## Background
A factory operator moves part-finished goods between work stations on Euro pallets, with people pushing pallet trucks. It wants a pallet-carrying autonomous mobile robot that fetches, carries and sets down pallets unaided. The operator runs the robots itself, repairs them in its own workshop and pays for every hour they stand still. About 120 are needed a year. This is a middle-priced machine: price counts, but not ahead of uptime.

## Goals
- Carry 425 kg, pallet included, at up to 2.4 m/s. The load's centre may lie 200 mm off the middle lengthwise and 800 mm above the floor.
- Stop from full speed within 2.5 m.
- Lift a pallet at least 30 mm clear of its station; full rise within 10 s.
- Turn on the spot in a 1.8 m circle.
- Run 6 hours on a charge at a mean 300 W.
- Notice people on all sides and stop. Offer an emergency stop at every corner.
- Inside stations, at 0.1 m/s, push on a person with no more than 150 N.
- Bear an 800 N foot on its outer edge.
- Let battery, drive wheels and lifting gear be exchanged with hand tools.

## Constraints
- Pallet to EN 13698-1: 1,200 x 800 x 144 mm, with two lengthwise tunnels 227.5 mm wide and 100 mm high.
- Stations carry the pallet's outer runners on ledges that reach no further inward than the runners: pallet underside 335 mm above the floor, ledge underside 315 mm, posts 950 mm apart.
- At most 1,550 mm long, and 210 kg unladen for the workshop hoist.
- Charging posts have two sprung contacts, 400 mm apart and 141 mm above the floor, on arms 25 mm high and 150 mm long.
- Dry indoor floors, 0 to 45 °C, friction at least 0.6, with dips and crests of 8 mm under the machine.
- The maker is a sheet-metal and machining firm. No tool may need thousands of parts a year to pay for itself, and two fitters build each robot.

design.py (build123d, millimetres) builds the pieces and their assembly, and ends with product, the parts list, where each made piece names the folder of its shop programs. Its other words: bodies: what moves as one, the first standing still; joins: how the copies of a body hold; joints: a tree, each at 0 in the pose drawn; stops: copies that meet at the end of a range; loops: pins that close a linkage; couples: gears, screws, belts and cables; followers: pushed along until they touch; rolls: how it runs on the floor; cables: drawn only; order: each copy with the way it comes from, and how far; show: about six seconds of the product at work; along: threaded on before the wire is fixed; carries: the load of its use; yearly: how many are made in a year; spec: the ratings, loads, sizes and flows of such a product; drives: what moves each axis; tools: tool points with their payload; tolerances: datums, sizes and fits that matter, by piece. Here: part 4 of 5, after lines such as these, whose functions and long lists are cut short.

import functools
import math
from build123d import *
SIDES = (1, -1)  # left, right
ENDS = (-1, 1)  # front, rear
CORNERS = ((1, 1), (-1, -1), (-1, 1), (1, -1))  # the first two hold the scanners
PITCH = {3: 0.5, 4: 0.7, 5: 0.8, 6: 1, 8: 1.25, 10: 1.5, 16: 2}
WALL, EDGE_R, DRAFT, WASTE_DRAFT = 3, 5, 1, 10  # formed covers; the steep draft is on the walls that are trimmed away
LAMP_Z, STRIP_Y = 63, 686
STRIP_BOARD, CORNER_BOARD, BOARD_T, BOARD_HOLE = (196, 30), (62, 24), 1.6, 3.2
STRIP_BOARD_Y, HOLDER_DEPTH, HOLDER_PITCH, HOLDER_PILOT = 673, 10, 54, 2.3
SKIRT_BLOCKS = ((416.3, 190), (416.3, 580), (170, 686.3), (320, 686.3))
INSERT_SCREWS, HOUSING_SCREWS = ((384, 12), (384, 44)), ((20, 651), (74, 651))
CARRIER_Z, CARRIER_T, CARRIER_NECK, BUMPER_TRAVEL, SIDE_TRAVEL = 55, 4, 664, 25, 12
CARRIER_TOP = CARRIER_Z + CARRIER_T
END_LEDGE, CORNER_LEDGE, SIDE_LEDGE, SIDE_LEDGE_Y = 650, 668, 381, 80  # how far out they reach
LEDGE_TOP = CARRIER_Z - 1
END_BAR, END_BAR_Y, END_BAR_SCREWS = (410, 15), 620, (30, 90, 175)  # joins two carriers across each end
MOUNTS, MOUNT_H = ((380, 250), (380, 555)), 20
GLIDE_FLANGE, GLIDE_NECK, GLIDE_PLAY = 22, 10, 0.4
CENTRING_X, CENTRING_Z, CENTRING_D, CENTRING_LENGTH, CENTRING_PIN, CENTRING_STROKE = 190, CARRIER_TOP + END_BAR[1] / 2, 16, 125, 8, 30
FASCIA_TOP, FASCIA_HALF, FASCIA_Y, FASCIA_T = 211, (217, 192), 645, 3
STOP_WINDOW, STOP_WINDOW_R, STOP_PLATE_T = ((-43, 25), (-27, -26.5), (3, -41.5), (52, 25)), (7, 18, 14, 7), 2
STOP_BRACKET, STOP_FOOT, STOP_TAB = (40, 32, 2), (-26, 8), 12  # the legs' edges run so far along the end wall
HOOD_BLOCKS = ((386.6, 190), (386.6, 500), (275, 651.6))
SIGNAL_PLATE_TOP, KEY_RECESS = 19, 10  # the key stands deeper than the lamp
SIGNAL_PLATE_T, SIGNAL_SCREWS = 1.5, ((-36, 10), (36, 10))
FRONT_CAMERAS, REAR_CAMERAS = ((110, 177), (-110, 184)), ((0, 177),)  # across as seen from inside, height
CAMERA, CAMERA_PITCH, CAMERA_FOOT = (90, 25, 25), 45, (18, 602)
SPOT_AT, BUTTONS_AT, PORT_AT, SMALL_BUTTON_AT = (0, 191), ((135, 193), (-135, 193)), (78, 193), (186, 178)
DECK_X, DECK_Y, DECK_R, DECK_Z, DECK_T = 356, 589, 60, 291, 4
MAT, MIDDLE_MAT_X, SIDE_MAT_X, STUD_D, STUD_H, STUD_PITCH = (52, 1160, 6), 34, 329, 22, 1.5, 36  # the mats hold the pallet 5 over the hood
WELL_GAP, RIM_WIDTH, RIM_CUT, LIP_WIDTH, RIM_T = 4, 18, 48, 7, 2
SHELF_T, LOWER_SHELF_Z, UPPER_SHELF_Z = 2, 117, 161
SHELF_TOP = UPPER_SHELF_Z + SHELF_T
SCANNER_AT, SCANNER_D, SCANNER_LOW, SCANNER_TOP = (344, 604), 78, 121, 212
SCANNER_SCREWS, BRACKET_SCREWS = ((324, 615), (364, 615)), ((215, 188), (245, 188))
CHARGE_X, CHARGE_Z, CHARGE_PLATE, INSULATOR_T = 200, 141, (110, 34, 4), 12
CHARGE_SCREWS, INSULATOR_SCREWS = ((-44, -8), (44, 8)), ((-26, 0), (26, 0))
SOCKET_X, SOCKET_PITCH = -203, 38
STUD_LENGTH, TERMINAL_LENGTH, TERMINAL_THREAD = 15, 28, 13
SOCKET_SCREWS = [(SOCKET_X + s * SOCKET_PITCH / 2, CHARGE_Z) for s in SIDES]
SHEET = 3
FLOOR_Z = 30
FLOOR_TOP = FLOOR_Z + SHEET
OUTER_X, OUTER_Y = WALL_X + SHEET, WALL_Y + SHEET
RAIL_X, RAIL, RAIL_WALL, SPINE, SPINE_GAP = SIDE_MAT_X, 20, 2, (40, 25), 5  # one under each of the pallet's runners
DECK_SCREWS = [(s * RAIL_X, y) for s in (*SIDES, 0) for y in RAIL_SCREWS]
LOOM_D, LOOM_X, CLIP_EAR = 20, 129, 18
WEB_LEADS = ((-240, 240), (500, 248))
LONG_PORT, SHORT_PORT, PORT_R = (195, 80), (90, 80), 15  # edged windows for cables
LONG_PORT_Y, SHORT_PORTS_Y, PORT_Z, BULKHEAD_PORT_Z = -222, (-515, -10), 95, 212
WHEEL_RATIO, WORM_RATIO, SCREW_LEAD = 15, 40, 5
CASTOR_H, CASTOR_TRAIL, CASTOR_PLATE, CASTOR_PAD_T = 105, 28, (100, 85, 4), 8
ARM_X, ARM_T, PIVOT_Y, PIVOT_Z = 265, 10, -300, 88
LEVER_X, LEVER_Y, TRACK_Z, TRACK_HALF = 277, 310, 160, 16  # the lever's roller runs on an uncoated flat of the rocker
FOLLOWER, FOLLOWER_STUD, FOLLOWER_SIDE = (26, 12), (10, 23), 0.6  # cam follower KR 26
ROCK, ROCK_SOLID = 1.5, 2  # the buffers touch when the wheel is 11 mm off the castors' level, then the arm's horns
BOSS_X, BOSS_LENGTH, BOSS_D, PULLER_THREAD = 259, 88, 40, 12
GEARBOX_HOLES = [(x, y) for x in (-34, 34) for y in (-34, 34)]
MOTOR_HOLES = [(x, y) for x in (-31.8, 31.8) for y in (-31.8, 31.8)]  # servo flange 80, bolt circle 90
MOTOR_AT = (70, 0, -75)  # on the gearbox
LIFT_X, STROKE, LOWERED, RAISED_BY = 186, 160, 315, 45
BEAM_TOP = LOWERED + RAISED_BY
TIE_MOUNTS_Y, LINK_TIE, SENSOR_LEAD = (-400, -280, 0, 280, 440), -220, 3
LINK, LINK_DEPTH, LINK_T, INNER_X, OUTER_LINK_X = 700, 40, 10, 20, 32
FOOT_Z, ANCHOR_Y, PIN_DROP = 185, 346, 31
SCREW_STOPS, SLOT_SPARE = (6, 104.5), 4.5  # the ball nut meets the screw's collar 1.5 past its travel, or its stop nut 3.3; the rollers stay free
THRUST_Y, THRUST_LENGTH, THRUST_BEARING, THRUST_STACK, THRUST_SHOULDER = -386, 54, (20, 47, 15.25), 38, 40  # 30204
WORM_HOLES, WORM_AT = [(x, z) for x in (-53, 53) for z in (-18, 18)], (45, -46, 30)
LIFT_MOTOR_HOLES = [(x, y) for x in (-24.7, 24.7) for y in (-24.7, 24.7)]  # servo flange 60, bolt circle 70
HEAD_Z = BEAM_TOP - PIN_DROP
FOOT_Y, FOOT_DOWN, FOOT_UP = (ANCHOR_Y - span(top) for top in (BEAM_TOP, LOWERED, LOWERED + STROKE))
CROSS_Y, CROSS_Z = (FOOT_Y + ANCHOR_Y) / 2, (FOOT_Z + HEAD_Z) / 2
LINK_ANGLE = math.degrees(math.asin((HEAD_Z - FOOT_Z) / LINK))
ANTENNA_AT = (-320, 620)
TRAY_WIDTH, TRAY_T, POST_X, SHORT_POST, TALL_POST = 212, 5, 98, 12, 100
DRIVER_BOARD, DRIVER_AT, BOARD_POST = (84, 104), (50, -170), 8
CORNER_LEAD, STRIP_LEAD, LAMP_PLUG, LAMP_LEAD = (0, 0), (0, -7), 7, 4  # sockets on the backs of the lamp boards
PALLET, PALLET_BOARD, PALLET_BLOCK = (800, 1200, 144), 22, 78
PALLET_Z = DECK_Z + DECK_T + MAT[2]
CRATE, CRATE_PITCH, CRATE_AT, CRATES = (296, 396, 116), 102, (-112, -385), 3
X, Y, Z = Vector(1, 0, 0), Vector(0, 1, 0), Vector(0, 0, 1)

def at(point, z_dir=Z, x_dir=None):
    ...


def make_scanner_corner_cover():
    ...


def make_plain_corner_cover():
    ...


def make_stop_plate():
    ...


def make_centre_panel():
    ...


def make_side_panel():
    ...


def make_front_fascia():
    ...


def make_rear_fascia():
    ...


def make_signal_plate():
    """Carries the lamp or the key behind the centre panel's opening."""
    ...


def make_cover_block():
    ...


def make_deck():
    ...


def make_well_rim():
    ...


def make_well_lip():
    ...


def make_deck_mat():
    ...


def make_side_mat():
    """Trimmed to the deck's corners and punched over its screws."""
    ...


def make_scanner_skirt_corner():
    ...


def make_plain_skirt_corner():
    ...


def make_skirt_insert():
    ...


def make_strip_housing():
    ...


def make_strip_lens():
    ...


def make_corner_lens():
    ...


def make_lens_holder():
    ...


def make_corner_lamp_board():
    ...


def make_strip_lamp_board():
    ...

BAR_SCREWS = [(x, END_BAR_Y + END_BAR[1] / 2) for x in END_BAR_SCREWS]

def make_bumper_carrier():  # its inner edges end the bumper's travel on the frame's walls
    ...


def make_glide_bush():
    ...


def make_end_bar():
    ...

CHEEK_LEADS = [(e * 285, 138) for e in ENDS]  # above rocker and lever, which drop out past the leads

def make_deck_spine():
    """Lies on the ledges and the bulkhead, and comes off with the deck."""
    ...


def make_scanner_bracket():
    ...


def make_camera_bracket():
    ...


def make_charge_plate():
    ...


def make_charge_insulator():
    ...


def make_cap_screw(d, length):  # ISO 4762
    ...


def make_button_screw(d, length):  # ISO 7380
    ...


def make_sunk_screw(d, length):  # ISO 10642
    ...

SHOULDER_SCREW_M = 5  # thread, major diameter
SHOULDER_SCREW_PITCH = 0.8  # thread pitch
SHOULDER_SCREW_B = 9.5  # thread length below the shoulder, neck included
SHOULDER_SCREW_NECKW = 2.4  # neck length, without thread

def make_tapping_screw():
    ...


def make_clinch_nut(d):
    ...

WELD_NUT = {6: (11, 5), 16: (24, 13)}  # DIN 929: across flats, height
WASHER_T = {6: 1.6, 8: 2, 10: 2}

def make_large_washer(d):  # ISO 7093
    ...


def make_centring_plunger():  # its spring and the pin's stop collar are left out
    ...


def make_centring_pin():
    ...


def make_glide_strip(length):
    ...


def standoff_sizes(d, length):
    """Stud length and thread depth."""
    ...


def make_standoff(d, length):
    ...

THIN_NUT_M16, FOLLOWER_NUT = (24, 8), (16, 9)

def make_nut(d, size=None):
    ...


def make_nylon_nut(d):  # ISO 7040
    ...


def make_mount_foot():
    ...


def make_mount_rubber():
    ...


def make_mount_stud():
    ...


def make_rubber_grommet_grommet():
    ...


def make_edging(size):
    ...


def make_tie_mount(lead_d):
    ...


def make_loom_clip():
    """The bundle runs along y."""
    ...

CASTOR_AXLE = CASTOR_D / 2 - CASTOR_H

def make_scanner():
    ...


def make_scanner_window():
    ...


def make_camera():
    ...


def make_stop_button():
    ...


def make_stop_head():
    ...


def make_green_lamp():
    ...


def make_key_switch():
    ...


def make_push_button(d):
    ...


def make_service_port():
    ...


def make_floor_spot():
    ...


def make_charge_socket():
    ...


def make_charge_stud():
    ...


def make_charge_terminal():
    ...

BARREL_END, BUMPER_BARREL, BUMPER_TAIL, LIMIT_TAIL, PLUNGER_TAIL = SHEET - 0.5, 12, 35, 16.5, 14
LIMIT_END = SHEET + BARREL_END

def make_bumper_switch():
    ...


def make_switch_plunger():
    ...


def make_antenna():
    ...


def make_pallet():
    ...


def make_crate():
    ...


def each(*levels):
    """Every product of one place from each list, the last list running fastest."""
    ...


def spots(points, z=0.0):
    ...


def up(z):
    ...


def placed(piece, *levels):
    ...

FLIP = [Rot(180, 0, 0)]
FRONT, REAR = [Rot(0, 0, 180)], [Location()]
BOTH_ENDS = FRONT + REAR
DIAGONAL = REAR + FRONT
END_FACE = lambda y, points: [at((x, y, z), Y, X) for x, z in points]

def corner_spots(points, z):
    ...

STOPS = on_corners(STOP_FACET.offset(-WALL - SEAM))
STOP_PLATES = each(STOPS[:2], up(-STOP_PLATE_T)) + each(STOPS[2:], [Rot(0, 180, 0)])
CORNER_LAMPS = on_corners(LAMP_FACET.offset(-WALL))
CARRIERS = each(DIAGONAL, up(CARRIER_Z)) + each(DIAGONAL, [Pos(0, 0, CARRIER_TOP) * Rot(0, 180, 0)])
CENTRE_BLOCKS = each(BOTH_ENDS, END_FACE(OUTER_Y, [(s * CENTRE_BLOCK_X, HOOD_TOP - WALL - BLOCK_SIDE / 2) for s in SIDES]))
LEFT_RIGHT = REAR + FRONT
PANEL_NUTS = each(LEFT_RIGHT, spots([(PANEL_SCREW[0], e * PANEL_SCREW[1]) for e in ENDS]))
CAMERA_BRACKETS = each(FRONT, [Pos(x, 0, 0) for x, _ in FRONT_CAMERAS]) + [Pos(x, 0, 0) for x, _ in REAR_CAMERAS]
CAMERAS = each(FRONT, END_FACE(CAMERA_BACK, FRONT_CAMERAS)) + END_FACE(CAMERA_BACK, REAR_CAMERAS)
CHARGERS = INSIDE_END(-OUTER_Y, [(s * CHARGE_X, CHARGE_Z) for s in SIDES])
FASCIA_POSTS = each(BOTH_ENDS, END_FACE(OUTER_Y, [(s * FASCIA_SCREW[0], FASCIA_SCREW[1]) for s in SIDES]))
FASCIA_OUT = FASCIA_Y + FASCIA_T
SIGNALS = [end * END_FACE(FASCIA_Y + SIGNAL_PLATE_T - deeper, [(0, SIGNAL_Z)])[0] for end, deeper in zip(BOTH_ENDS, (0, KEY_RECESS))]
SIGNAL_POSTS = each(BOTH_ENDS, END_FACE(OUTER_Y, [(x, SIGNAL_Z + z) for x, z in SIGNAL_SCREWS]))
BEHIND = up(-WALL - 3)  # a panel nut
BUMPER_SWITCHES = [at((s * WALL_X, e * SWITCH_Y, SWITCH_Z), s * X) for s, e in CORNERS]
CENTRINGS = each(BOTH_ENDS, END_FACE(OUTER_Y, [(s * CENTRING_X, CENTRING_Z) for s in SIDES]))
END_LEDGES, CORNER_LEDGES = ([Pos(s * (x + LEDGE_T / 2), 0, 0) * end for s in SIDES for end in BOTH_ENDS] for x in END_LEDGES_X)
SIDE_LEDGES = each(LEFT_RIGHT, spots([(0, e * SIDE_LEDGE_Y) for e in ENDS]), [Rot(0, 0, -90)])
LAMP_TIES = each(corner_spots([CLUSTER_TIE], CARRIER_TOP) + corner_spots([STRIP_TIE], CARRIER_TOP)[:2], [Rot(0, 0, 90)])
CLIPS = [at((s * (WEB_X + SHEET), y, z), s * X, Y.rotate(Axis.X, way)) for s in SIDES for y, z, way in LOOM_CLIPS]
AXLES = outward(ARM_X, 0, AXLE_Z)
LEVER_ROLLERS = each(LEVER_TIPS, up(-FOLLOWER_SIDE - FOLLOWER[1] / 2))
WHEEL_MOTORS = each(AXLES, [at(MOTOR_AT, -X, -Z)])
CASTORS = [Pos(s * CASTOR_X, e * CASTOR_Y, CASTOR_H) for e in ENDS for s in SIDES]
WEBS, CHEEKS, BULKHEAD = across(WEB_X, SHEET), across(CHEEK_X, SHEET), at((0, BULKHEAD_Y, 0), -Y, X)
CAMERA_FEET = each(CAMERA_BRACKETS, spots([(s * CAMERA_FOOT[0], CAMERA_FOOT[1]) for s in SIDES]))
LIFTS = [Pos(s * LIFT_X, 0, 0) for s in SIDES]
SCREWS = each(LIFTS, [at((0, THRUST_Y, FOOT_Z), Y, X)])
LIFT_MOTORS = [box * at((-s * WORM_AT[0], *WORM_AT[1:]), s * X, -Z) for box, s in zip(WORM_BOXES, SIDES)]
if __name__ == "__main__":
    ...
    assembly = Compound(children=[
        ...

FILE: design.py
        *placed(make_rubber_grommet_grommet(), each(WEBS, spots(WEB_LEADS)) + [cheek * Pos(*lead) for lead in CHEEK_LEADS for cheek in CHEEKS], up(SHEET)),  # Small grommet
        *placed(make_edging(LONG_PORT), WEBS, spots([(LONG_PORT_Y, PORT_Z)])),  # Long edging
        *placed(make_edging(SHORT_PORT), each(WEBS, spots([(y, PORT_Z) for y in SHORT_PORTS_Y])) + [BULKHEAD * Pos(0, BULKHEAD_PORT_Z)]),  # Short edging
        *placed(make_loom_clip(), CLIPS),  # Loom clip
        *placed(make_button_screw(4, 8), CLIPS, [Pos(CLIP_EAR, 0, 3)]),  # Clip screw, thread lock
        *placed(make_bumper_switch(), BUMPER_SWITCHES),  # Bumper switch
        *placed(make_switch_plunger(), BUMPER_SWITCHES),  # Switch plunger
        *placed(make_nut(10), BUMPER_SWITCHES, FLIP),  # Thin nut M10
        *placed(make_charge_insulator(), CHARGERS),  # Charge insulator
        *placed(make_charge_plate(), CHARGERS, up(INSULATOR_T)),  # Charge plate
        *placed(make_charge_stud(), CHARGERS, up(INSULATOR_T + CHARGE_PLATE[2]), FLIP),  # Charge stud
        *placed(make_charge_terminal(), CHARGERS, up(INSULATOR_T)),  # Charge terminal
        *placed(make_sunk_screw(4, 12), CHARGERS, spots(CHARGE_SCREWS, INSULATOR_T + CHARGE_PLATE[2])),  # Charge plate screw
        *placed(make_button_screw(4, 12), CHARGERS, spots(INSULATOR_SCREWS, -SHEET), FLIP),  # Insulator screw
        *placed(make_charge_socket(), END_FACE(OUTER_Y, [(SOCKET_X, CHARGE_Z)])),  # Charge socket
        *placed(make_button_screw(4, 10), END_FACE(OUTER_Y + 4, SOCKET_SCREWS)),  # Socket screw, thread lock
        *placed(make_scanner_bracket(), BOTH_ENDS),  # Scanner bracket
        *placed(make_scanner(), BOTH_ENDS, spots([SCANNER_AT])),  # Safety scanner
        *placed(make_scanner_window(), BOTH_ENDS, spots([SCANNER_AT])),  # Scanner window
        *placed(make_button_screw(4, 8), BOTH_ENDS, spots(SCANNER_SCREWS, SCANNER_TOP + SHEET) + END_FACE(OUTER_Y + SHEET, BRACKET_SCREWS)),  # Bracket screw, thread lock
        *placed(make_camera_bracket(), CAMERA_BRACKETS),  # Camera bracket
        *placed(make_camera(), CAMERAS),  # Depth camera
        *placed(make_cap_screw(3, 6), CAMERAS, spots([(s * CAMERA_PITCH / 2, 0) for s in SIDES], -SHELF_T), FLIP),  # Camera screw, thread lock
        *placed(make_button_screw(4, 8), CAMERA_FEET, up(SHELF_TOP + SHELF_T)),  # Camera foot screw, thread lock
        *placed(make_antenna(), BOTH_ENDS, spots([ANTENNA_AT], SHELF_TOP)),  # Antenna

        *placed(make_standoff(5, FASCIA_Y - OUTER_Y), FASCIA_POSTS),  # Fascia standoff

        Rot(0, 0, 180) * at((0, FASCIA_OUT, 0), -Y, X) * make_front_fascia(),  # Front fascia-1
        at((0, FASCIA_OUT, 0), -Y, X) * make_rear_fascia(),  # Rear fascia-1
        *placed(make_button_screw(5, 10), FASCIA_POSTS, up(FASCIA_OUT - OUTER_Y)),  # Fascia screw, thread lock
        *placed(make_floor_spot(), FRONT, END_FACE(FASCIA_OUT, [SPOT_AT])),  # Floor spot
        *placed(make_push_button(12), END_FACE(FASCIA_OUT, [SMALL_BUTTON_AT])),  # Start button
        *placed(make_nut(12), each(FRONT, END_FACE(FASCIA_OUT, [SPOT_AT])) + END_FACE(FASCIA_OUT, [SMALL_BUTTON_AT]), BEHIND),  # Panel nut M12
        *placed(make_push_button(19), END_FACE(FASCIA_OUT, BUTTONS_AT)),  # Push button
        *placed(make_service_port(), END_FACE(FASCIA_OUT, [PORT_AT])),  # Service port
        *placed(make_nut(19), END_FACE(FASCIA_OUT, [*BUTTONS_AT, PORT_AT]), BEHIND),  # Panel nut M19
        *placed(make_centre_panel(), BOTH_ENDS),  # Centre panel
        *placed(make_standoff(5, FASCIA_Y - OUTER_Y), SIGNAL_POSTS[:2]),  # Signal standoff
        *placed(make_standoff(5, FASCIA_Y - KEY_RECESS - OUTER_Y), SIGNAL_POSTS[2:]),  # Key standoff
        *placed(make_signal_plate(), SIGNALS, FLIP),  # Signal plate
        *placed(make_button_screw(5, 10), SIGNALS, spots([(x, -z) for x, z in SIGNAL_SCREWS])),  # Signal screw, thread lock
        SIGNALS[0] * make_green_lamp(),  # Green lamp-1
        SIGNALS[1] * make_key_switch(),  # Key switch-1
        *placed(make_nut(22), SIGNALS, up(-SIGNAL_PLATE_T), FLIP),  # Panel nut M22
        *placed(make_scanner_corner_cover(), DIAGONAL),  # Scanner corner cover
        *placed(make_plain_corner_cover(), DIAGONAL),  # Plain corner cover
        *placed(make_stop_plate(), STOP_PLATES),  # Stop plate
        *placed(make_stop_button(), STOPS),  # Emergency stop button
        *placed(make_stop_head(), STOPS),  # Emergency stop head
        *placed(make_nut(16), STOPS, up(-STOP_PLATE_T - STOP_BRACKET[2]), FLIP),  # Panel nut M16
        *placed(make_cover_block(), corner_spots(HOOD_BLOCKS, SHELF_TOP) + corner_spots(SKIRT_BLOCKS, CARRIER_TOP) + CENTRE_BLOCKS),  # Cover block
        *placed(make_button_screw(5, 12), corner_spots(HOOD_BLOCKS, UPPER_SHELF_Z) + corner_spots(SKIRT_BLOCKS, CARRIER_Z) + each(CENTRE_BLOCKS, up(-SHEET)), FLIP),  # Cover screw, thread lock
        *placed(make_side_panel(), LEFT_RIGHT),  # Side panel
        *placed(make_clinch_nut(5), PANEL_NUTS, up(SHELF_TOP + SHELF_T)),  # Clinch nut
        *placed(make_button_screw(5, 8), PANEL_NUTS, up(UPPER_SHELF_Z), FLIP),  # Side panel screw, thread lock
        Pos(0, 0, DECK_Z - SPINE[1] / 2) * make_deck_spine(),  # Deck spine-1
        Pos(0, 0, DECK_Z) * make_deck(),  # Deck-1
        *placed(make_sunk_screw(4, 16), spots(DECK_SCREWS, DECK_Z + DECK_T)),  # Deck screw, thread lock
        *placed(make_well_rim(), LIFTS, up(DECK_Z + DECK_T)),  # Well rim
        *placed(make_well_lip(), LIFTS, up(DECK_Z + DECK_T + RIM_T)),  # Well lip
        *placed(make_deck_mat(), [Pos(s * MIDDLE_MAT_X, 0, DECK_Z + DECK_T) for s in SIDES]),  # Deck mat
        *placed(make_side_mat(), LEFT_RIGHT, [Pos(SIDE_MAT_X, 0, DECK_Z + DECK_T)]),  # Side mat

        *placed(make_bumper_carrier(), CARRIERS),  # Bumper carrier
        *placed(make_mount_foot(), corner_spots(MOUNTS, FLOOR_TOP)),  # Mount foot
        *placed(make_mount_rubber(), corner_spots(MOUNTS, FLOOR_TOP)),  # Mount rubber
        *placed(make_mount_stud(), corner_spots(MOUNTS, FLOOR_TOP)),  # Mount stud
        *placed(make_glide_bush(), corner_spots(MOUNTS, FLOOR_TOP + MOUNT_H)),  # Glide bush
        *placed(make_large_washer(6), corner_spots(MOUNTS, CARRIER_TOP + GLIDE_PLAY)),  # Glide washer
        *placed(make_nylon_nut(6), corner_spots(MOUNTS, CARRIER_TOP + GLIDE_PLAY + WASHER_T[6])),  # Mount nut
        *placed(make_glide_strip(END_LEDGE - OUTER_Y - 5), each(END_LEDGES, [Pos(0, END_LEDGE)]) + each(CORNER_LEDGES, [Pos(0, CORNER_LEDGE)]), up(LEDGE_TOP)),  # End glide strip
        *placed(make_glide_strip(SIDE_LEDGE - OUTER_X - 5), SIDE_LEDGES, [Pos(0, SIDE_LEDGE, LEDGE_TOP)]),  # Side glide strip
        *placed(make_end_bar(), BOTH_ENDS, [Pos(0, END_BAR_Y + END_BAR[1] / 2, CARRIER_TOP)]),  # End bar
        *placed(make_button_screw(5, 16), corner_spots(BAR_SCREWS, CARRIER_Z), FLIP),  # End bar screw, thread lock
        *placed(make_centring_plunger(), CENTRINGS),  # Centring plunger
        *placed(make_centring_pin(), CENTRINGS),  # Centring pin
        *placed(make_nut(CENTRING_D, THIN_NUT_M16), CENTRINGS, up(-SHEET - WELD_NUT[CENTRING_D][1]), FLIP),  # Thin nut M16
        *placed(make_tie_mount(LAMP_LEAD), LAMP_TIES),  # Carrier tie mount
        *placed(make_clinch_nut(5), corner_spots(HOUSING_SCREWS, CARRIER_TOP)),  # Carrier nut
        *placed(make_button_screw(6, 8), corner_spots(MOUNTS, FLOOR_Z), FLIP),  # Mount screw, thread lock
        *placed(make_scanner_skirt_corner(), DIAGONAL),  # Scanner skirt corner
        *placed(make_plain_skirt_corner(), DIAGONAL),  # Plain skirt corner
        *placed(make_corner_lens(), CORNER_LAMPS),  # Corner lens
        *placed(make_lens_holder(), CORNER_LAMPS, up(-HOLDER_DEPTH)),  # Lens holder
        *placed(make_corner_lamp_board(), CORNER_LAMPS, up(-HOLDER_DEPTH - BOARD_T)),  # Corner lamp board
        *placed(make_tapping_screw(), CORNER_LAMPS, spots([(s * HOLDER_PITCH / 2, 0) for s in SIDES], -HOLDER_DEPTH - BOARD_T), FLIP),  # Holder screw
        *placed(make_skirt_insert(), LEFT_RIGHT, [Plane.XZ.location]),  # Skirt insert
        *placed(make_strip_housing(), BOTH_ENDS, [Plane.YZ.location]),  # Strip housing
        *placed(make_strip_lens(), BOTH_ENDS, END_FACE(STRIP_Y - WALL, [(0, LAMP_Z)])),  # Strip lens
        *placed(make_strip_lamp_board(), BOTH_ENDS, END_FACE(STRIP_BOARD_Y, [(0, LAMP_Z)])),  # Strip lamp board
        *placed(make_button_screw(5, 10), corner_spots(INSERT_SCREWS, CARRIER_Z) + corner_spots(HOUSING_SCREWS, CARRIER_Z - 4), FLIP),  # Splice screw, thread lock

        Pos(0, 0, PALLET_Z) * make_pallet(),  # Pallet-1
        *placed(make_crate(), [Pos(*CRATE_AT, PALLET_Z + PALLET[2] + n * CRATE_PITCH) for n in range(CRATES)]),  # Crate
    ])


# ---------------------------------------------------------------- list of pieces

S235, S355, C45, CRMO = "mild steel S235", "structural steel S355", "steel C45", "alloy steel 42CrMo4"  # bent S355 (troughs, roller tracks) is the cold-forming sheet S355MC, EN 10149-2
AL5052, AL6061, AL6063 = "aluminium 5052-H32", "aluminium 6061-T6", "aluminium 6063-T6"
BLACK, GREY, SHELL, ZINC, DARK = "#17181a paint", "#34383d paint", "#34383d plastic", "zinc steel", "black plastic"
CONTACT = "#b99c88 metal"

# Name: copies, material, finish
WELDED = {
    "Floor plate": (1, S235, BLACK), "Spine web": (2, S235, BLACK), "Left wall": (1, S235, BLACK), "Right wall": (1, S235, BLACK),
    "Front wall": (1, S235, BLACK), "Rear wall": (1, S235, BLACK), "Bulkhead": (1, S235, BLACK), "Rocker rib": (2, S235, BLACK), "Rib": (2, S235, BLACK), "Lever rib": (2, S235, BLACK),
    "Pivot cheek": (2, S235, BLACK), "Lever cheek": (2, S235, BLACK), "Stop pad": (4, S235, BLACK), "Trough seat": (4, S235, BLACK),
    "End ledge": (4, S235, BLACK), "Corner ledge": (4, S235, BLACK), "Side ledge": (4, S235, BLACK),
    "Deck rail": (2, S235, BLACK), "Deck ledge": (2, S235, BLACK), "Lower shelf": (2, S235, BLACK), "Upper shelf": (2, S235, BLACK),
    "Pivot eye": (4, S235, BLACK), "Keeper pad": (4, S235, BLACK), "Stop bracket": (4, S235, BLACK),
}
MADE = {
    **WELDED,
    "Rocker arm": (2, S355, BLACK), "Castor lever": (2, S355, BLACK), "Pivot boss": (4, S355, BLACK), "Castor pad": (4, S355, BLACK), "Pivot pin": (4, CRMO, "blackened steel"), "Keeper plate": (4, S235, ZINC),
    "Axle housing": (2, AL6061, "aluminium"), "Wheel shaft": (2, C45, "blackened steel"), "Wheel core": (2, AL6061, "aluminium"),
    "Left trough": (1, S355, BLACK), "Right trough": (1, S355, BLACK), "Anchor block": (2, AL6061, "aluminium"), "Thrust block": (2, AL6061, "aluminium"), "Roller guide": (4, C45, "blackened steel"),
    "Scissor link": (8, S355, BLACK), "Inner spacer": (4, AL6061, BLACK), "Outer spacer": (4, AL6061, BLACK), "Link web": (2, S235, BLACK),
    "Lift pin": (8, CRMO, "steel"), "Nut carriage": (2, CRMO, "blackened steel"), "Slide washer": (2, "stainless steel 304", "dark grey paint"),
    "Block shim": (8, "stainless steel 304", "stainless steel"), "Switch plate": (4, S235, ZINC),
    "Beam channel": (2, S235, ZINC), "Beam lug": (4, S355, ZINC), "Beam bracket": (2, S235, ZINC), "Roller track": (4, S355, ZINC), "Beam cover": (2, "ABS", "#1b1d20 plastic"),
    "Power tray": (1, AL5052, "aluminium"), "Control tray": (1, AL5052, "aluminium"), "Lamp driver board": (1, "FR4", "green plastic"),
    "Charge insulator": (2, "acetal (POM)", DARK), "Charge plate": (2, "copper", CONTACT),
    "Scanner bracket": (2, S235, BLACK), "Camera bracket": (3, AL5052, BLACK),
    "Front fascia": (1, AL5052, GREY), "Rear fascia": (1, AL5052, GREY), "Centre panel": (2, "ABS", SHELL), "Signal plate": (2, "stainless steel 304", "stainless steel"),
    "Scanner corner cover": (2, "ABS", SHELL), "Plain corner cover": (2, "ABS", SHELL), "Stop plate": (4, AL5052, "#f0b414 paint"),
    "Cover block": (32, AL6061, "aluminium"), "Side panel": (2, AL5052, GREY), "Deck": (1, AL5052, GREY), "Deck spine": (1, AL6063, "aluminium"),
    "Well rim": (2, "rubber EPDM", "black rubber"), "Well lip": (2, "rubber EPDM", "black rubber"), "Glide bush": (8, "acetal (POM)", DARK), "End bar": (2, AL6061, "aluminium"),
    "Bumper carrier": (4, AL6061, BLACK), "Scanner skirt corner": (2, "ABS", SHELL), "Plain skirt corner": (2, "ABS", SHELL),
    "Corner lens": (4, "acrylic", "clear"), "Lens holder": (4, "ABS", "white plastic"), "Corner lamp board": (4, "FR4", "white plastic"),
    "Skirt insert": (2, AL6063, GREY), "Strip housing": (2, AL6063, GREY), "Strip lens": (2, "acrylic", "clear"), "Strip lamp board": (2, "FR4", "white plastic"),
    "Stop gusset": (2, S235, BLACK),
}
# Name: copies, standard
STANDARD = {
    "Keeper screw": (8, "ISO7380 M5x10"), "Wheel screw": (12, "ISO4762 M8x16"), "Gearbox screw": (8, "ISO4762 M8x30"), "Wheel motor screw": (8, "ISO4762 M6x20"),
    "Castor screw": (16, "ISO4762 M8x12"), "Block screw": (16, "ISO7380 M10x20"), "Trough screw": (8, "ISO4762 M8x25"), "Guide screw": (8, "ISO4762 M6x12"),
    "Spacer screw": (16, "ISO4762 M8x20"), "Web screw": (12, "ISO7380 M4x8"), "Chain screw": (8, "ISO7380 M4x8"), "End bar screw": (12, "ISO7380 M5x16"),
    "Worm gearbox screw": (8, "ISO4762 M6x20"), "Lift motor screw": (8, "ISO4762 M5x20"), "Battery screw": (4, "ISO4762 M6x12"), "Tray screw": (8, "ISO7380 M5x10"),
    "Unit screw": (26, "ISO7380 M4x8"), "Sounder screw": (2, "ISO7380 M4x8"), "Board screw": (4, "ISO4762 M3x6"), "Charge plate screw": (4, "ISO10642 M4x12"), "Insulator screw": (4, "ISO7380 M4x12"),
    "Socket screw": (2, "ISO7380 M4x10"), "Bracket screw": (8, "ISO7380 M4x8"), "Camera screw": (6, "ISO4762 M3x6"), "Camera foot screw": (6, "ISO7380 M4x8"),
    "Fascia screw": (4, "ISO7380 M5x10"), "Cover screw": (32, "ISO7380 M5x12"), "Clinch nut": (4, "CLINCH M5"), "Side panel screw": (4, "ISO7380 M5x8"),
    "Deck screw": (12, "ISO10642 M4x16"), "Mount screw": (8, "ISO7380 M6x8"), "Holder screw": (8, "TAPPING 2.9x9.5"), "Splice screw": (16, "ISO7380 M5x10"),
    "Switch plate screw": (8, "ISO7380 M4x6"), "Clip screw": (4, "ISO7380 M4x8"), "Signal screw": (4, "ISO7380 M5x10"),
    "Short standoff": (8, "STANDOFF M5x12"), "Signal nut": (4, "CLINCH M5"), "Fascia nut": (4, "CLINCH M5"), "Carrier nut": (8, "CLINCH M5"),
    "Bracket nut": (4, "CLINCH M4"), "Socket nut": (2, "CLINCH M4"), "Shelf nut": (6, "CLINCH M4"),
    "Charge stud": (2, "STUD M6x15"), "Mount nut": (8, "ISO7040 M6"), "Thin nut M8": (4, "ISO4035 M8x1"), "Thin nut M10": (4, "ISO4035 M10x1"),
    "Thin nut M16": (4, "ISO4035 M16"), "Follower washer": (2, "ISO7089 M10"),
}
# The robot shakes, so every screw that goes into metal is locked.
IN_PLASTICS = ("Charge plate screw", "Insulator screw", "Holder screw")
LOCKED = {name: f"{name}, thread lock" for name in (*STANDARD, "Flange screw") if name.endswith("screw") and name not in IN_PLASTICS}
LOCKED["Sounder screw"] = "Sounder screw, nylon patch"  # DIN 267-28, fitted dry: a liquid lock would crack the sounder's ABS


def thread(d, start, way, length, male=False, pitch=None):
    return {"male": male, "d": d, "pitch": pitch or PITCH[d], "from": list(start), "to": list(Vector(*start) + way * length)}


def barrel(d, length):
    return [thread(d, (0, 0, 0), -Z, length, True, 1)]


def standoff_threads(d, length):
    stud, deep = standoff_sizes(d, length)
    return [thread(d, (0, 0, 0), -Z, stud, True), thread(d, (0, 0, length), -Z, deep)]


WHEEL_GEARBOX = "right-angle gearbox 15:1, hollow keyed shaft 20, 70 N m"
WHEEL_SERVO = "brushless servo motor 48 V 750 W 2.4 N m, to 4000 rpm, with spring brake 3 N m and safety encoder with two outputs"
WORM_GEARBOX = "worm gearbox 40:1, efficiency 0.65, hollow keyed shaft 14, 20 N m"
LIFT_SERVO = "brushless servo motor 48 V 200 W 0.64 N m, to 4000 rpm, with spring brake 1.3 N m and absolute multi-turn encoder"
CASTOR = "low swivel castor 80 x 35, polyurethane, 300 kg, plate 100 x 85"
BALL_SCREW = "rolled ball screw 25 x 5 with machined ends, shrunk-on thrust collar and flanged nut with wipers"
BUFFER, MOUNT = "rubber stop buffer 20 x 15, stud M5", "rubber buffer mount 20 x 20, 40 Shore A, M6 stud and thread"
EDGING = "rubber grommet strip for 3 mm sheet, cut to length"
TAPER = "taper roller bearing 30204, 20 x 47 x 15.25"
HUB_BEARING = "double-row angular contact ball bearing 3206-2RS, 30 x 62 x 23.8"
PLUNGER_SWITCH = "ball plunger safety switch M10 x 1, spring return 5 N, opens at 1 mm of 15, two break contacts 24 V"
SPRING_PLUNGER = "long-stroke spring plunger M16 x 125, stroke 30, spring return 25 N preload, 80 N at the end"
CAM_FOLLOWER = "stud-type track roller KR 26, sealed needle bearing, crowned ring 26 x 12, stud M10 x 1"
GLIDE_TAPE = "self-adhesive nylon glide tape 6 x 0.8, cut to length"
TIE_MOUNT = "self-adhesive tie mount 19 x 19 with its tie"
SCANNER = "safety laser scanner 270 degrees, 24 V 6 W, PL d, with Ethernet"
STOP_BUTTON = "emergency stop button 16 mm, head 30, two break contacts 24 V"
WORM_TAPS = [[thread(5, (-s * WORM_AT[0], WORM_AT[1] + u, WORM_AT[2] + v), s * X, 12) for u, v in LIFT_MOTOR_HOLES] for s in SIDES]

# Name: copies, as ordered, material, finish, grams, threads
UNITS = {
    "Pivot bush": (8, "flanged composite bush 25 x 28 x 21.5, flange 35", "steel", "bronze", 23),
    "Link bush": (24, "flanged composite bush 20 x 23 x 11.5, flange 30", "steel", "bronze", 11),
    "Buffer stud": (4, BUFFER, "steel", ZINC, 6, [thread(5, (0, 0, 0), -Z, 10, True)]),
    "Buffer rubber": (4, BUFFER, "rubber", "black rubber", 5),
    "Follower stud": (2, CAM_FOLLOWER, "bearing steel 100Cr6", "ground steel", 29, [thread(10, (0, 0, FOLLOWER_STUD[1]), -Z, 12, True, 1)]),
    "Follower roller": (2, CAM_FOLLOWER, "bearing steel 100Cr6", "ground steel", 31),
    "Follower nut": (2, "all-metal self-locking nut M10 x 1", "steel", ZINC, 10, [thread(10, (0, 0, 0), Z, FOLLOWER_NUT[1], False, 1)]),
    "Wheel bearing outer ring": (2, HUB_BEARING, "steel", "steel", 190),
    "Wheel bearing inner ring": (2, HUB_BEARING, "steel", "steel", 100),
    "Wheel bearing shim": (2, "shim ring 50 x 62 x 0.5, steel, DIN 988", "steel", "steel", 4.1),
    "Shaft circlip": (2, "shaft circlip DIN 471 30 x 1.5, groove 28.6 x 1.6", "spring steel", "blackened steel", 3.3),
    "Pin circlip": (20, "shaft circlip DIN 471 20 x 1.2, groove 19 x 1.3", "spring steel", "blackened steel", 1.3),
    "Wheel key": (2, "parallel key DIN 6885 A 6 x 6 x 28", "steel", "steel", 7.5),
    "Spindle key": (2, "parallel key DIN 6885 A 5 x 5 x 25", "steel", "steel", 4.7),
    "Tyre": (2, "polyurethane tread 200 x 40, 92 Shore A, bonded to the core", "polyurethane", "#26272a rubber", 430),
    "Wheel gearbox": (2, WHEEL_GEARBOX, "aluminium", "aluminium", 2100, [thread(8, (x, y, 0), -Z, 15) for x, y in GEARBOX_HOLES] + [thread(6, (MOTOR_AT[0], y, MOTOR_AT[2] + z), -X, 13) for y, z in MOTOR_HOLES]),
    "Wheel gearbox output": (2, WHEEL_GEARBOX, "steel", "steel", 450),
    "Wheel gearbox input": (2, WHEEL_GEARBOX, "steel", "steel", 270),
    "Wheel motor stator": (2, WHEEL_SERVO, "aluminium", "black paint", 1800),
    "Wheel motor rotor": (2, WHEEL_SERVO, "steel", "steel", 800),
    "Wheel brake": (2, WHEEL_SERVO, "steel", "black paint", 650),
    "Wheel encoder": (2, WHEEL_SERVO, "aluminium", DARK, 90),
    "Castor plate": (4, CASTOR, "steel", ZINC, 420),
    "Castor fork": (4, CASTOR, "steel", ZINC, 430),
    "Castor wheel": (4, CASTOR, "polyurethane", "#26272a rubber", 300),
    "Cable chain": (4, "cable chain 13 x 16, 15 links, with end brackets", "PA6", DARK, 40),
    "Track roller": (8, "track roller 20 x 42 x 12, sealed, size 6004", "steel", "steel", 70),
    "Ball screw": (2, BALL_SCREW, "steel", "steel", 650, [thread(20, (0, 0, 2 - THRUST_STACK), -Z, 17, True, 1), thread(20, (0, 0, SCREW_STOPS[1]), Z, 10, True, 1)]),
    "Ball nut": (2, BALL_SCREW, "steel", "steel", 368),
    "Flange screw": (8, "shoulder screw 6 x 12, M5, ISO 7379, 12.9", "alloy steel 12.9", "blackened steel", 6.4,
                     [thread(SHOULDER_SCREW_M, (0, 0, -SHOULDER_SCREW_NECKW), -Z, SHOULDER_SCREW_B - SHOULDER_SCREW_NECKW, True, SHOULDER_SCREW_PITCH)]),
    "Thrust bearing outer ring": (4, TAPER, "bearing steel 100Cr6", "ground steel", 40),
    "Thrust bearing inner ring": (4, TAPER, "bearing steel 100Cr6", "ground steel", 80),
    "Lock nut": (4, "self-locking slotted nut M20 x 1", "steel", "steel", 28, [thread(20, (0, 0, 0), Z, 8, False, 1)]),
    "Left worm gearbox": (1, WORM_GEARBOX, "aluminium", "aluminium", 850, WORM_TAPS[0]),
    "Right worm gearbox": (1, WORM_GEARBOX, "aluminium", "aluminium", 850, WORM_TAPS[1]),
    "Worm wheel": (2, WORM_GEARBOX, "bronze", "bronze", 350),
    "Worm": (2, WORM_GEARBOX, "steel", "steel", 90),
    "Lift motor stator": (2, LIFT_SERVO, "aluminium", "black paint", 650),
    "Lift motor rotor": (2, LIFT_SERVO, "steel", "steel", 300),
    "Lift brake": (2, LIFT_SERVO, "steel", "black paint", 350),
    "Lift encoder": (2, LIFT_SERVO, "aluminium", DARK, 60),
    "Limit switch": (4, "inductive proximity sensor M8 x 1, flush, range 2 mm, 24 V", "brass", "nickel", 8, [thread(8, (0, 0, LIMIT_END), -Z, 18, True, 1)]),
    "Pallet sensor": (4, "optical proximity sensor M18 x 1, 24 V", "PBT", DARK, 20, [thread(18, (0, 0, 5), -Z, 9, True, 1)]),
    "Bumper switch": (4, PLUNGER_SWITCH, "brass", "nickel", 25, [thread(10, (0, 0, BARREL_END), -Z, BUMPER_BARREL, True, 1)]),
    "Switch plunger": (4, PLUNGER_SWITCH, "stainless steel", "stainless steel", 6),
    "Centring plunger": (4, SPRING_PLUNGER, "steel", "blackened steel", 120, [thread(CENTRING_D, (0, 0, 0), -Z, CENTRING_LENGTH, True)]),
    "Centring pin": (4, SPRING_PLUNGER, "steel", "blackened steel", 23),
    "Centring nut": (4, "hexagon weld nut DIN 929 M16, unplated", "steel", "steel", 29, [thread(CENTRING_D, (0, 0, -0.9), Z, 13.9)]),
    "End glide strip": (8, GLIDE_TAPE, "PA6", DARK, 0.3),
    "Side glide strip": (4, GLIDE_TAPE, "PA6", DARK, 0.13),
    "Glide washer": (8, "large washer ISO7093 M6, 18 x 1.6", "steel", ZINC, 2.8),
    "Trough washer": (8, "large washer ISO7093 M8, 24 x 2", "steel", ZINC, 6.2),
    "Battery": (1, "lithium iron phosphate battery 48 V 40 Ah, with management board, protection, shunt and thermistors", "aluminium", "#2c4a78 paint", 20000),
    "Battery nut": (4, "hexagon weld nut DIN 929 M6, unplated", "steel", "steel", 3.2, [thread(6, (0, 0, -0.9), Z, 5.9)]),
    "Rivet nut": (12, "blind rivet nut M4, small countersunk head, sheet 0.5-3, steel", "steel", ZINC, 1.1, [thread(4, (0, 0, -4.5), -Z, 4.5)]),
    "Tall standoff": (4, "hexagon standoff M5 x 100, male and female", "steel", ZINC, 42, standoff_threads(5, TALL_POST)),
    **{f"{user} standoff": (n, f"hexagon standoff M5 x {length}, male and female", "steel", ZINC, round(0.42 * length), standoff_threads(5, length))
       for user, n, length in (("Fascia", 4, FASCIA_Y - OUTER_Y), ("Signal", 2, FASCIA_Y - OUTER_Y), ("Key", 2, FASCIA_Y - KEY_RECESS - OUTER_Y))},
    "Board standoff": (4, "hexagon standoff M3 x 8, male and female", "brass", "brass", 1.8, standoff_threads(3, BOARD_POST)),
    "Fuse block": (1, "fuse and distribution block 48 V 100 A, covered, with a fuse for each branch", "PA6", DARK, 300),
    "Contactor": (2, "DC contactor 48 V 100 A, coil 24 V, with mirror contact", "PA6", DARK, 350),
    "Wheel drive": (2, "servo drive 48 V 20 A, 60 A peak, 24 V logic supply, CAN, safe torque off, safe stop input (SS1)", "aluminium", "aluminium", 420),
    "Lift drive": (1, "two-channel servo drive 48 V 6 A, limited to 7.2 A, 24 V logic supply, CAN, safe torque off, brake outputs", "aluminium", "aluminium", 420),
    "Converter": (1, "DC-DC converter 48 V to 24 V 300 W with nine fused outputs", "aluminium", "aluminium", 450),
    "Brake chopper": (1, "shunt regulator for 48 V with its resistor, 1.5 ohm, 3 kJ a stop, with thermal cut-out, and a fault contact that opens if it is hot or its transistor is shorted", "aluminium", "aluminium", 190),
    "Precharge relay": (1, "precharge relay 48 V 10 A with its resistor, 22 ohm, coil 24 V", "PA6", DARK, 50),
    "Motion controller": (1, "motion controller 24 V 4 W with inertial sensor, CAN", "aluminium", "#50555c paint", 180),
    "Sounder": (1, "sounder 24 V 1 W", "ABS", DARK, 25),
    "Computer": (1, "fanless navigation computer 24 V 30 W", "aluminium", "#50555c paint", 900),
    "Safety controller": (1, "two-channel safety controller 24 V 5 W, PL e, with two speed monitor inputs and two brake outputs", "PA6", "yellow plastic", 420),
    "Router": (1, "802.11ac client with Ethernet switch, 24 V 5 W", "aluminium", "#50555c paint", 140),
    "Grommet": (12, "rubber grommet for a 50 hole in 3 mm sheet", "rubber", "black rubber", 6),
    "Small grommet": (8, "rubber grommet for a 20 mm hole, 20 x 15, 3 mm panel", "rubber", "black rubber", 2),
    "Long edging": (2, EDGING, "rubber", "black rubber", 13),
    "Short edging": (5, EDGING, "rubber", "black rubber", 8),
    "Tie mount": (2 * len(TIE_MOUNTS_Y), TIE_MOUNT, "PA6", DARK, 1.2),
    "Carrier tie mount": (len(LAMP_TIES), TIE_MOUNT, "PA6", DARK, 1.2),
    "Loom clip": (len(CLIPS), "screw-on tie mount M4 with its tie, for a bundle of 20", "PA6", DARK, 2.5),
    "Cable tie": (4, "nylon strap tie, 3.6 wide, closed round the link", "PA6", DARK, 0.6),
    "Charge terminal": (2, "crimp terminal 16 mm2 with M6 thread", "copper", CONTACT, 24, [thread(6, (0, 0, 0), -Z, TERMINAL_THREAD)]),
    "Charge socket": (1, "two-pole charging socket 48 V 30 A, oval flange", "PA6", DARK, 30),
    "Safety scanner": (2, SCANNER, "aluminium", "#202226 paint", 480, [thread(4, (x - SCANNER_AT[0], y - SCANNER_AT[1], SCANNER_TOP), -Z, 8) for x, y in SCANNER_SCREWS]),
    "Scanner window": (2, SCANNER, "PC", "#14151a plastic", 100),
    "Depth camera": (3, "stereo depth camera 90 x 25 x 25, USB 5 V 2 W", "aluminium", "#101114 paint", 72, [thread(3, (s * CAMERA_PITCH / 2, 0, 0), Z, 5) for s in SIDES]),
    "Antenna": (2, "self-adhesive puck antenna 2.4 and 5 GHz", "ABS", DARK, 20),
    "Floor spot": (1, "LED spot lamp M12 x 1, blue, 24 V 1 W", "aluminium", DARK, 10, barrel(12, 12)),
    "Start button": (1, "black push button M12 x 1, 24 V", "aluminium", "black paint", 10, barrel(12, 12)),
    "Push button": (2, "steel push button M19 x 1, 24 V", "stainless steel", "stainless steel", 25, barrel(19, 12)),
    "Service port": (1, "Ethernet panel socket M19 x 1 with cap", "PA6", DARK, 18, barrel(19, 12)),
    "Green lamp": (1, "LED signal lamp M22 x 1, green, 24 V 1 W", "PC", "#12e04a plastic", 28, barrel(22, 15)),
    "Key switch": (1, "key switch M22 x 1, four positions, 24 V", "zinc", "chrome", 60, barrel(22, 15)),
    "Emergency stop button": (4, STOP_BUTTON, "PA6", DARK, 14, barrel(16, 12)),
    "Emergency stop head": (4, STOP_BUTTON, "PA6", "#c8202c plastic", 10),
    **{f"Panel nut M{d}": (n, f"panel nut M{d} x 1", "brass", "nickel", round(d / 5), [thread(d, (0, 0, 0), Z, 3, False, 1)]) for d, n in ((12, 2), (16, 4), (18, 4), (19, 3), (22, 2))},
    "Foam tape": (4, "double-sided acrylic foam tape 25 x 1", "foam", "grey rubber", 18),
    "Deck mat": (2, "studded rubber matting 6 thick, self-adhesive strip 52 x 1160", "rubber", "black rubber", 370),
    "Side mat": (2, "studded rubber matting 6 thick, self-adhesive strip 52 x 1160, die-cut", "rubber", "black rubber", 360),
    "Mount foot": (8, MOUNT, "steel", ZINC, 5.8, [thread(6, (0, 0, 0), Z, 7)]),
    "Mount rubber": (8, MOUNT, "rubber", "black rubber", 5.6),
    "Mount stud": (8, MOUNT, "steel", ZINC, 5.8, [thread(6, (0, 0, 20), Z, 18, True)]),
    "Pallet": (1, "Euro pallet EN 13698-1, 1200 x 800", "pine", "pine", 22000),
    "Crate": (CRATES, "stacking box 400 x 300 x 120", "PP", "#9a9ca3 plastic", 900),
}

PIECES = {name: {"folder": name.lower().replace(" ", "_"), "material": material, "finish": finish} for name, (_, material, finish) in MADE.items()}
PIECES.update({LOCKED.get(name, name): {"bought": standard} for name, (_, standard) in STANDARD.items()})
PIECES.update({LOCKED.get(name, name): dict(zip(("bought", "material", "finish", "grams", "threads"), row[1:])) for name, row in UNITS.items()})
PIECES["Charge plate screw"]["finish"] = PIECES["Charge stud"]["finish"] = CONTACT
PIECES[LOCKED["Fascia screw"]]["finish"] = "blackened steel"
PIECES["Pallet"]["prop"] = PIECES["Crate"]["prop"] = True
PIECES["Shaft circlip"]["flexible"] = PIECES["Pin circlip"]["flexible"] = PIECES["Small grommet"]["flexible"] = True
COUNT = {name: row[0] for name, row in {**MADE, **STANDARD, **UNITS}.items()}


def named(name, *numbers):
    return [f"{LOCKED.get(name, name)}-{n}" for n in numbers]


def every(*names):
    return [copy for name in names for copy in named(name, *range(1, COUNT[name] + 1))]


def share(k, shares=2):
    """Picks copies from the k-th side, end or corner; numbers count within that share."""
    def pick(name, *numbers):
        size = COUNT[name] // shares
        return named(name, *[k * size + n for n in numbers or range(1, size + 1)])
    return pick


def shelf_nuts(k):
    front = 2 * len(FRONT_CAMERAS)
    return every("Shelf nut")[front:] if k else every("Shelf nut")[:front]


def wall_nuts(k):
    return all_of(share(k), "Fascia nut", "Signal nut", "Bracket nut") + (every("Socket nut") if k else [])


def all_of(pick, *names):
    return [copy for name in names for copy in pick(name)]


# ---------------------------------------------------------------- joins, bodies and joints

HANDS = ("left", "right")
CASTOR_NAMES = [f"{end} {hand} castor" for end in ("front", "rear") for hand in HANDS]
HOODS, SKIRTS = every("Scanner corner cover", "Plain corner cover"), every("Scanner skirt corner", "Plain skirt corner")
SIDE_WALLS, END_WALLS = every("Left wall", "Right wall"), every("Front wall", "Rear wall")
BODIES, JOINS, JOINTS, LOOPS, COUPLES, LIMITS, DRIVES, FOLLOWERS = {"frame": []}, [], [], [], [], [], [], []


def join(how, firsts, seconds):
    JOINS.extend([a, b, how] for a in firsts for b in seconds)


def joint(name, kind, on, moves, point, axis, **words):
    JOINTS.append({"name": name, "type": kind, "on": on, "moves": moves, "at": list(point), "axis": list(axis), **words})


def at_end(name, k):
    """Of a piece that each corner has, the two at the k-th end."""
    return [copy for copy, (_, e) in zip(every(name), CORNERS) if e == ENDS[k]]


def hood_numbers(k):
    return range(k * len(HOOD_BLOCKS) + 1, (k + 1) * len(HOOD_BLOCKS) + 1)


def skirt_numbers(k):
    first = len(CORNERS) * len(HOOD_BLOCKS) + k * len(SKIRT_BLOCKS) + 1
    return range(first, first + len(SKIRT_BLOCKS))


def centre_numbers(k):
    return [skirt_numbers(len(CORNERS))[2 * k + n] for n in (0, 1)]


LINK_RANGE = [math.degrees(math.asin((top - PIN_DROP - FOOT_Z) / LINK)) - LINK_ANGLE for top in (LOWERED, LOWERED + STROKE)]
PALLET_GAP = PALLET_Z + PALLET_BOARD + PALLET_BLOCK - BEAM_TOP

join("weld", every("Spine web", "Bulkhead", "Rocker rib", "Rib", "Lever rib", "Pivot cheek", "Lever cheek", "End ledge", "Corner ledge", "Side ledge") + SIDE_WALLS + END_WALLS, every("Floor plate"))  # MIG, stitched
join("weld", every("Battery nut"), every("Floor plate"))
join("press", every("Short standoff"), every("Floor plate"))
for k, tube in enumerate(every("Deck rail", "Deck spine")):
    join("crimp", share(k, 3)("Rivet nut"), [tube])
join("glue", every("Well rim", "Deck mat", "Side mat"), every("Deck"))
for strip, ledge in zip(every("End glide strip", "Side glide strip"), every("End ledge", "Corner ledge", "Side ledge")):
    join("glue", [strip], [ledge])
for upper, lower in zip(every("Crate"), every("Pallet", "Crate")):
    join("rests", [upper], [lower])

for k, (s, hand) in enumerate(zip(SIDES, HANDS)):
    my, x = share(k), s * LIFT_X
    front, rear = share(2 * k, 4), share(2 * k + 1, 4)
    ribs = all_of(my, "Rocker rib", "Rib", "Lever rib")
    join("weld", my("Spine web"), ribs + all_of(my, "Trough seat", "End ledge") + END_WALLS + every("Bulkhead"))
    join("weld", [SIDE_WALLS[k]], ribs + all_of(my, "Corner ledge", "Side ledge", "Lower shelf", "Upper shelf", "Keeper pad") + END_WALLS)
    join("weld", [END_WALLS[k]], all_of(my, "Lower shelf", "Upper shelf", "Deck ledge", "Centring nut") + at_end("Stop bracket", k))
    join("weld", my("Deck rail"), ribs + END_WALLS)
    join("weld", my("Rocker rib"), my("Pivot cheek") + my("Trough seat", 1))
    join("weld", my("Rib"), all_of(my, "Pivot cheek", "Lever cheek") + my("Stop pad", 2))
    join("weld", my("Lever rib"), my("Lever cheek") + my("Trough seat", 2))
    join("weld", my("Stop pad", 2) + front("Pivot eye"), my("Pivot cheek"))
    join("weld", rear("Pivot eye"), my("Lever cheek"))
    join("weld", my("Stop pad", 1) + my("Stop gusset"), every("Front wall"))
    join("weld", my("Stop pad", 1), my("Stop gusset"))
    join("press", wall_nuts(k), [END_WALLS[k]])
    join("press", shelf_nuts(k), my("Upper shelf"))
    join("snap", every("Small grommet")[2 * k:2 * k + 2], my("Spine web"))
    join("snap", named("Small grommet", 5 + k), my("Pivot cheek"))
    join("snap", named("Small grommet", 7 + k), my("Lever cheek"))
    join("glue", my("Well lip"), my("Well rim"))
    join("press", my("Charge stud"), my("Charge plate"))
    join("weld", front("Pivot boss") + named("Castor pad", 1 + k), my("Rocker arm"))
    join("weld", rear("Pivot boss") + named("Castor pad", 3 + k), my("Castor lever"))
    join("weld", all_of(my, "Beam lug", "Beam bracket", "Roller track"), my("Beam channel"))
    join("weld", my("Beam bracket"), my("Beam lug"))
    for pivot in (front, rear):
        join("press", pivot("Pivot bush"), pivot("Pivot boss"))
    join("press", my("Wheel bearing outer ring"), my("Axle housing"))
    join("press", my("Wheel bearing inner ring"), my("Wheel shaft"))
    join("glue", my("Tyre"), my("Wheel core"))  # the tyre maker casts it onto the primed core
    join("press", my("Thrust bearing outer ring"), my("Thrust block"))
    join("press", my("Thrust bearing inner ring"), my("Ball screw"))
    join("snap", my("Shaft circlip"), my("Wheel shaft"))
    for n, pin in enumerate(all_of(my, "Lift pin", "Nut carriage")):
        join("snap", my("Pin circlip", 2 * n + 1, 2 * n + 2), [pin])
    join("press", my("Clinch nut"), my("Side panel"))
    for n in range(4):
        join("press", my("Link bush", 3 * n + 1, 3 * n + 2, 3 * n + 3), my("Scissor link", n + 1))
    join("glue", my("Foam tape"), all_of(my, "Beam cover", "Beam channel"))
    join("glue", my("Tie mount"), my("Beam channel"))
    for n in (1, 2):
        join("tie", my("Cable tie", n), my("Scissor link", n + 2))
    join("glue", my("Antenna"), my("Upper shelf"))
    join("glue", all_of(my, "Strip lens", "Strip lamp board"), my("Strip housing"))  # the board lies in grooves; a dab of silicone keeps it there
    join("glue", named("Cover block", *centre_numbers(k)), my("Centre panel"))

    # Lift pins float in their bushes and track rollers roll; each is listed with the body that carries it
    BODIES.update({
        f"{hand} rocker": all_of(my, "Rocker arm", "Buffer stud", "Buffer rubber", "Axle housing", "Wheel bearing outer ring", "Wheel bearing shim", "Wheel gearbox", "Gearbox screw",
                                 "Wheel motor stator", "Wheel brake", "Wheel encoder", "Wheel motor screw") + all_of(front, "Pivot boss", "Pivot bush") + all_of(share(k, 4), "Castor pad", "Castor plate", "Castor screw"),
        f"{hand} lever": (all_of(my, "Castor lever", "Follower stud", "Follower washer", "Follower nut") + all_of(rear, "Pivot boss", "Pivot bush")
                          + all_of(share(k + 2, 4), "Castor pad", "Castor plate", "Castor screw")),
        f"{hand} lever roller": my("Follower roller"),
        f"{hand} wheel": all_of(my, "Wheel shaft", "Wheel bearing inner ring", "Shaft circlip", "Wheel key", "Wheel core", "Tyre", "Wheel screw", "Wheel gearbox output"),
        f"{hand} wheel rotor": all_of(my, "Wheel motor rotor", "Wheel gearbox input"),
        f"{hand} inner links": my("Scissor link", 1, 2) + my("Link bush")[:6] + my("Spacer screw")[:4] + all_of(my, "Inner spacer", "Link web", "Web screw") + my("Lift pin", 3) + my("Pin circlip", 5, 6) + my("Track roller", 1, 2),
        f"{hand} outer links": my("Scissor link", 3, 4) + my("Link bush")[6:] + my("Spacer screw")[4:] + all_of(my, "Outer spacer", "Cable chain", "Chain screw", "Cable tie") + my("Lift pin", 2) + my("Pin circlip", 3, 4),
        f"{hand} beam": all_of(my, "Beam channel", "Beam lug", "Beam bracket", "Roller track", "Foam tape", "Beam cover", "Pallet sensor", "Panel nut M18", "Tie mount") + my("Lift pin", 4) + my("Pin circlip", 7, 8),
        f"{hand} carriage": all_of(my, "Nut carriage", "Slide washer", "Ball nut", "Flange screw") + my("Pin circlip", 9, 10) + my("Track roller", 3, 4),
        f"{hand} ball screw": all_of(my, "Ball screw", "Thrust bearing inner ring", "Lock nut", "Spindle key", "Worm wheel"),
        f"{hand} lift rotor": all_of(my, "Lift motor rotor", "Worm"),
    })
    joint(f"{hand} rocker", "hinge", "frame", f"{hand} rocker", (s * (BOSS_X + BOSS_LENGTH / 2), PIVOT_Y, PIVOT_Z), X, range=[-ROCK, ROCK], holds_by="load")
    joint(f"{hand} lever", "hinge", "frame", f"{hand} lever", (s * (BOSS_X + BOSS_LENGTH / 2), LEVER_Y, PIVOT_Z), X, range=[-ROCK, ROCK], holds_by="load")
    joint(f"{hand} lever roller", "hinge", f"{hand} lever", f"{hand} lever roller", LEVER_ROLLERS[k].position, X)
    joint(f"{hand} wheel", "hinge", f"{hand} rocker", f"{hand} wheel", AXLES[k].position, X)
    joint(f"{hand} wheel rotor", "hinge", f"{hand} rocker", f"{hand} wheel rotor", WHEEL_MOTORS[k].position, Y)
    joint(f"{hand} lift", "slide", "frame", f"{hand} beam", (x, ANCHOR_Y, HEAD_Z), Z, range=[-RAISED_BY, STROKE - RAISED_BY])  # the scissor alone guides the beam
    joint(f"{hand} anchor", "hinge", "frame", f"{hand} inner links", (x, ANCHOR_Y, FOOT_Z), -X, range=LINK_RANGE)
    joint(f"{hand} carriage", "slide", "frame", f"{hand} carriage", (x, FOOT_Y, FOOT_Z), Y, range=[FOOT_DOWN - FOOT_Y, FOOT_UP - FOOT_Y])
    joint(f"{hand} trunnion", "hinge", f"{hand} carriage", f"{hand} outer links", (x, FOOT_Y, FOOT_Z), X, range=LINK_RANGE)
    joint(f"{hand} ball screw", "hinge", "frame", f"{hand} ball screw", SCREWS[k].position, Y)
    joint(f"{hand} lift rotor", "hinge", "frame", f"{hand} lift rotor", LIFT_MOTORS[k].position, X)
    LOOPS += [{"between": [f"{hand} inner links", f"{hand} outer links"], "at": [x, CROSS_Y, CROSS_Z], "axis": list(X)},
              {"between": [f"{hand} outer links", f"{hand} beam"], "at": [x, ANCHOR_Y, HEAD_Z], "axis": list(X)}]
    COUPLES += [{"follows": f"{hand} wheel rotor", "drive": f"{hand} wheel", "ratio": WHEEL_RATIO, "between": all_of(my, "Wheel gearbox input", "Wheel gearbox output"), "unit": True},
                {"follows": f"{hand} ball screw", "drive": f"{hand} carriage", "ratio": -360 / SCREW_LEAD, "between": all_of(my, "Ball screw", "Ball nut"), "unit": True},
                {"follows": f"{hand} lift rotor", "drive": f"{hand} ball screw", "ratio": WORM_RATIO, "between": all_of(my, "Worm", "Worm wheel"), "unit": True}]
    FOLLOWERS += [{"joint": f"{hand} lever", "between": all_of(my, "Follower roller", "Rocker arm"), "toward": 1}]  # the floor pushes its castor up
    LIMITS += [{"joint": f"{hand} rocker", "at": e * ROCK, "between": my("Buffer rubber", n) + my("Stop pad", n)} for n, e in enumerate(ENDS, 1)]
    # Wheel: 2.4 N m x 15 x 0.95; 2.4 m/s at 3440 rpm. Its peak is twice the rated current.
    # Low in its stroke the lift's current is limited to the gearbox's 20 N m, 22 kN at the nut, and higher up to 4700 N at the beam. The worm may run back, so the motor's brake holds the load, which asks 0.3 N m of it.
    # Lift: 0.64 N m x 40 x 0.65 pushes the nut with 18 kN, which lifts 2450 N at the bottom and 4700 N where a pallet leaves the deck; the least is listed
    DRIVES += [{"joint": f"{hand} wheel", "by": all_of(my, "Wheel motor stator", "Wheel motor rotor"), "rated": 34, "peak": 68, "speed": 1375, "brake": True},
               {"joint": f"{hand} lift", "by": all_of(my, "Lift motor stator", "Lift motor rotor"), "rated": 2450, "peak": 2940, "speed": 20, "brake": True}]

for k, name in enumerate(CASTOR_NAMES):
    my = share(k, 4)
    BODIES.update({f"{name} fork": my("Castor fork"), f"{name} wheel": my("Castor wheel")})
    joint(f"{name} swivel", "hinge", f"{HANDS[k]} rocker" if k < 2 else f"{HANDS[k - 2]} lever", f"{name} fork", CASTORS[k].position, Z)
    joint(f"{name} wheel", "hinge", f"{name} fork", f"{name} wheel", CASTORS[k].position + (0, CASTOR_TRAIL, CASTOR_AXLE), X)
    join("glue", named("Cover block", *hood_numbers(k)), [HOODS[k]])  # elastic polyurethane, which fills the draft; a jig holds the blocks
    join("glue", named("Cover block", *skirt_numbers(k)) + my("Lens holder"), [SKIRTS[k]])
    join("press", my("Carrier nut"), my("Bumper carrier"))
    join("glue", every("Carrier tie mount")[k::4], my("Bumper carrier"))
    join("glue", my("Corner lens"), my("Lens holder"))
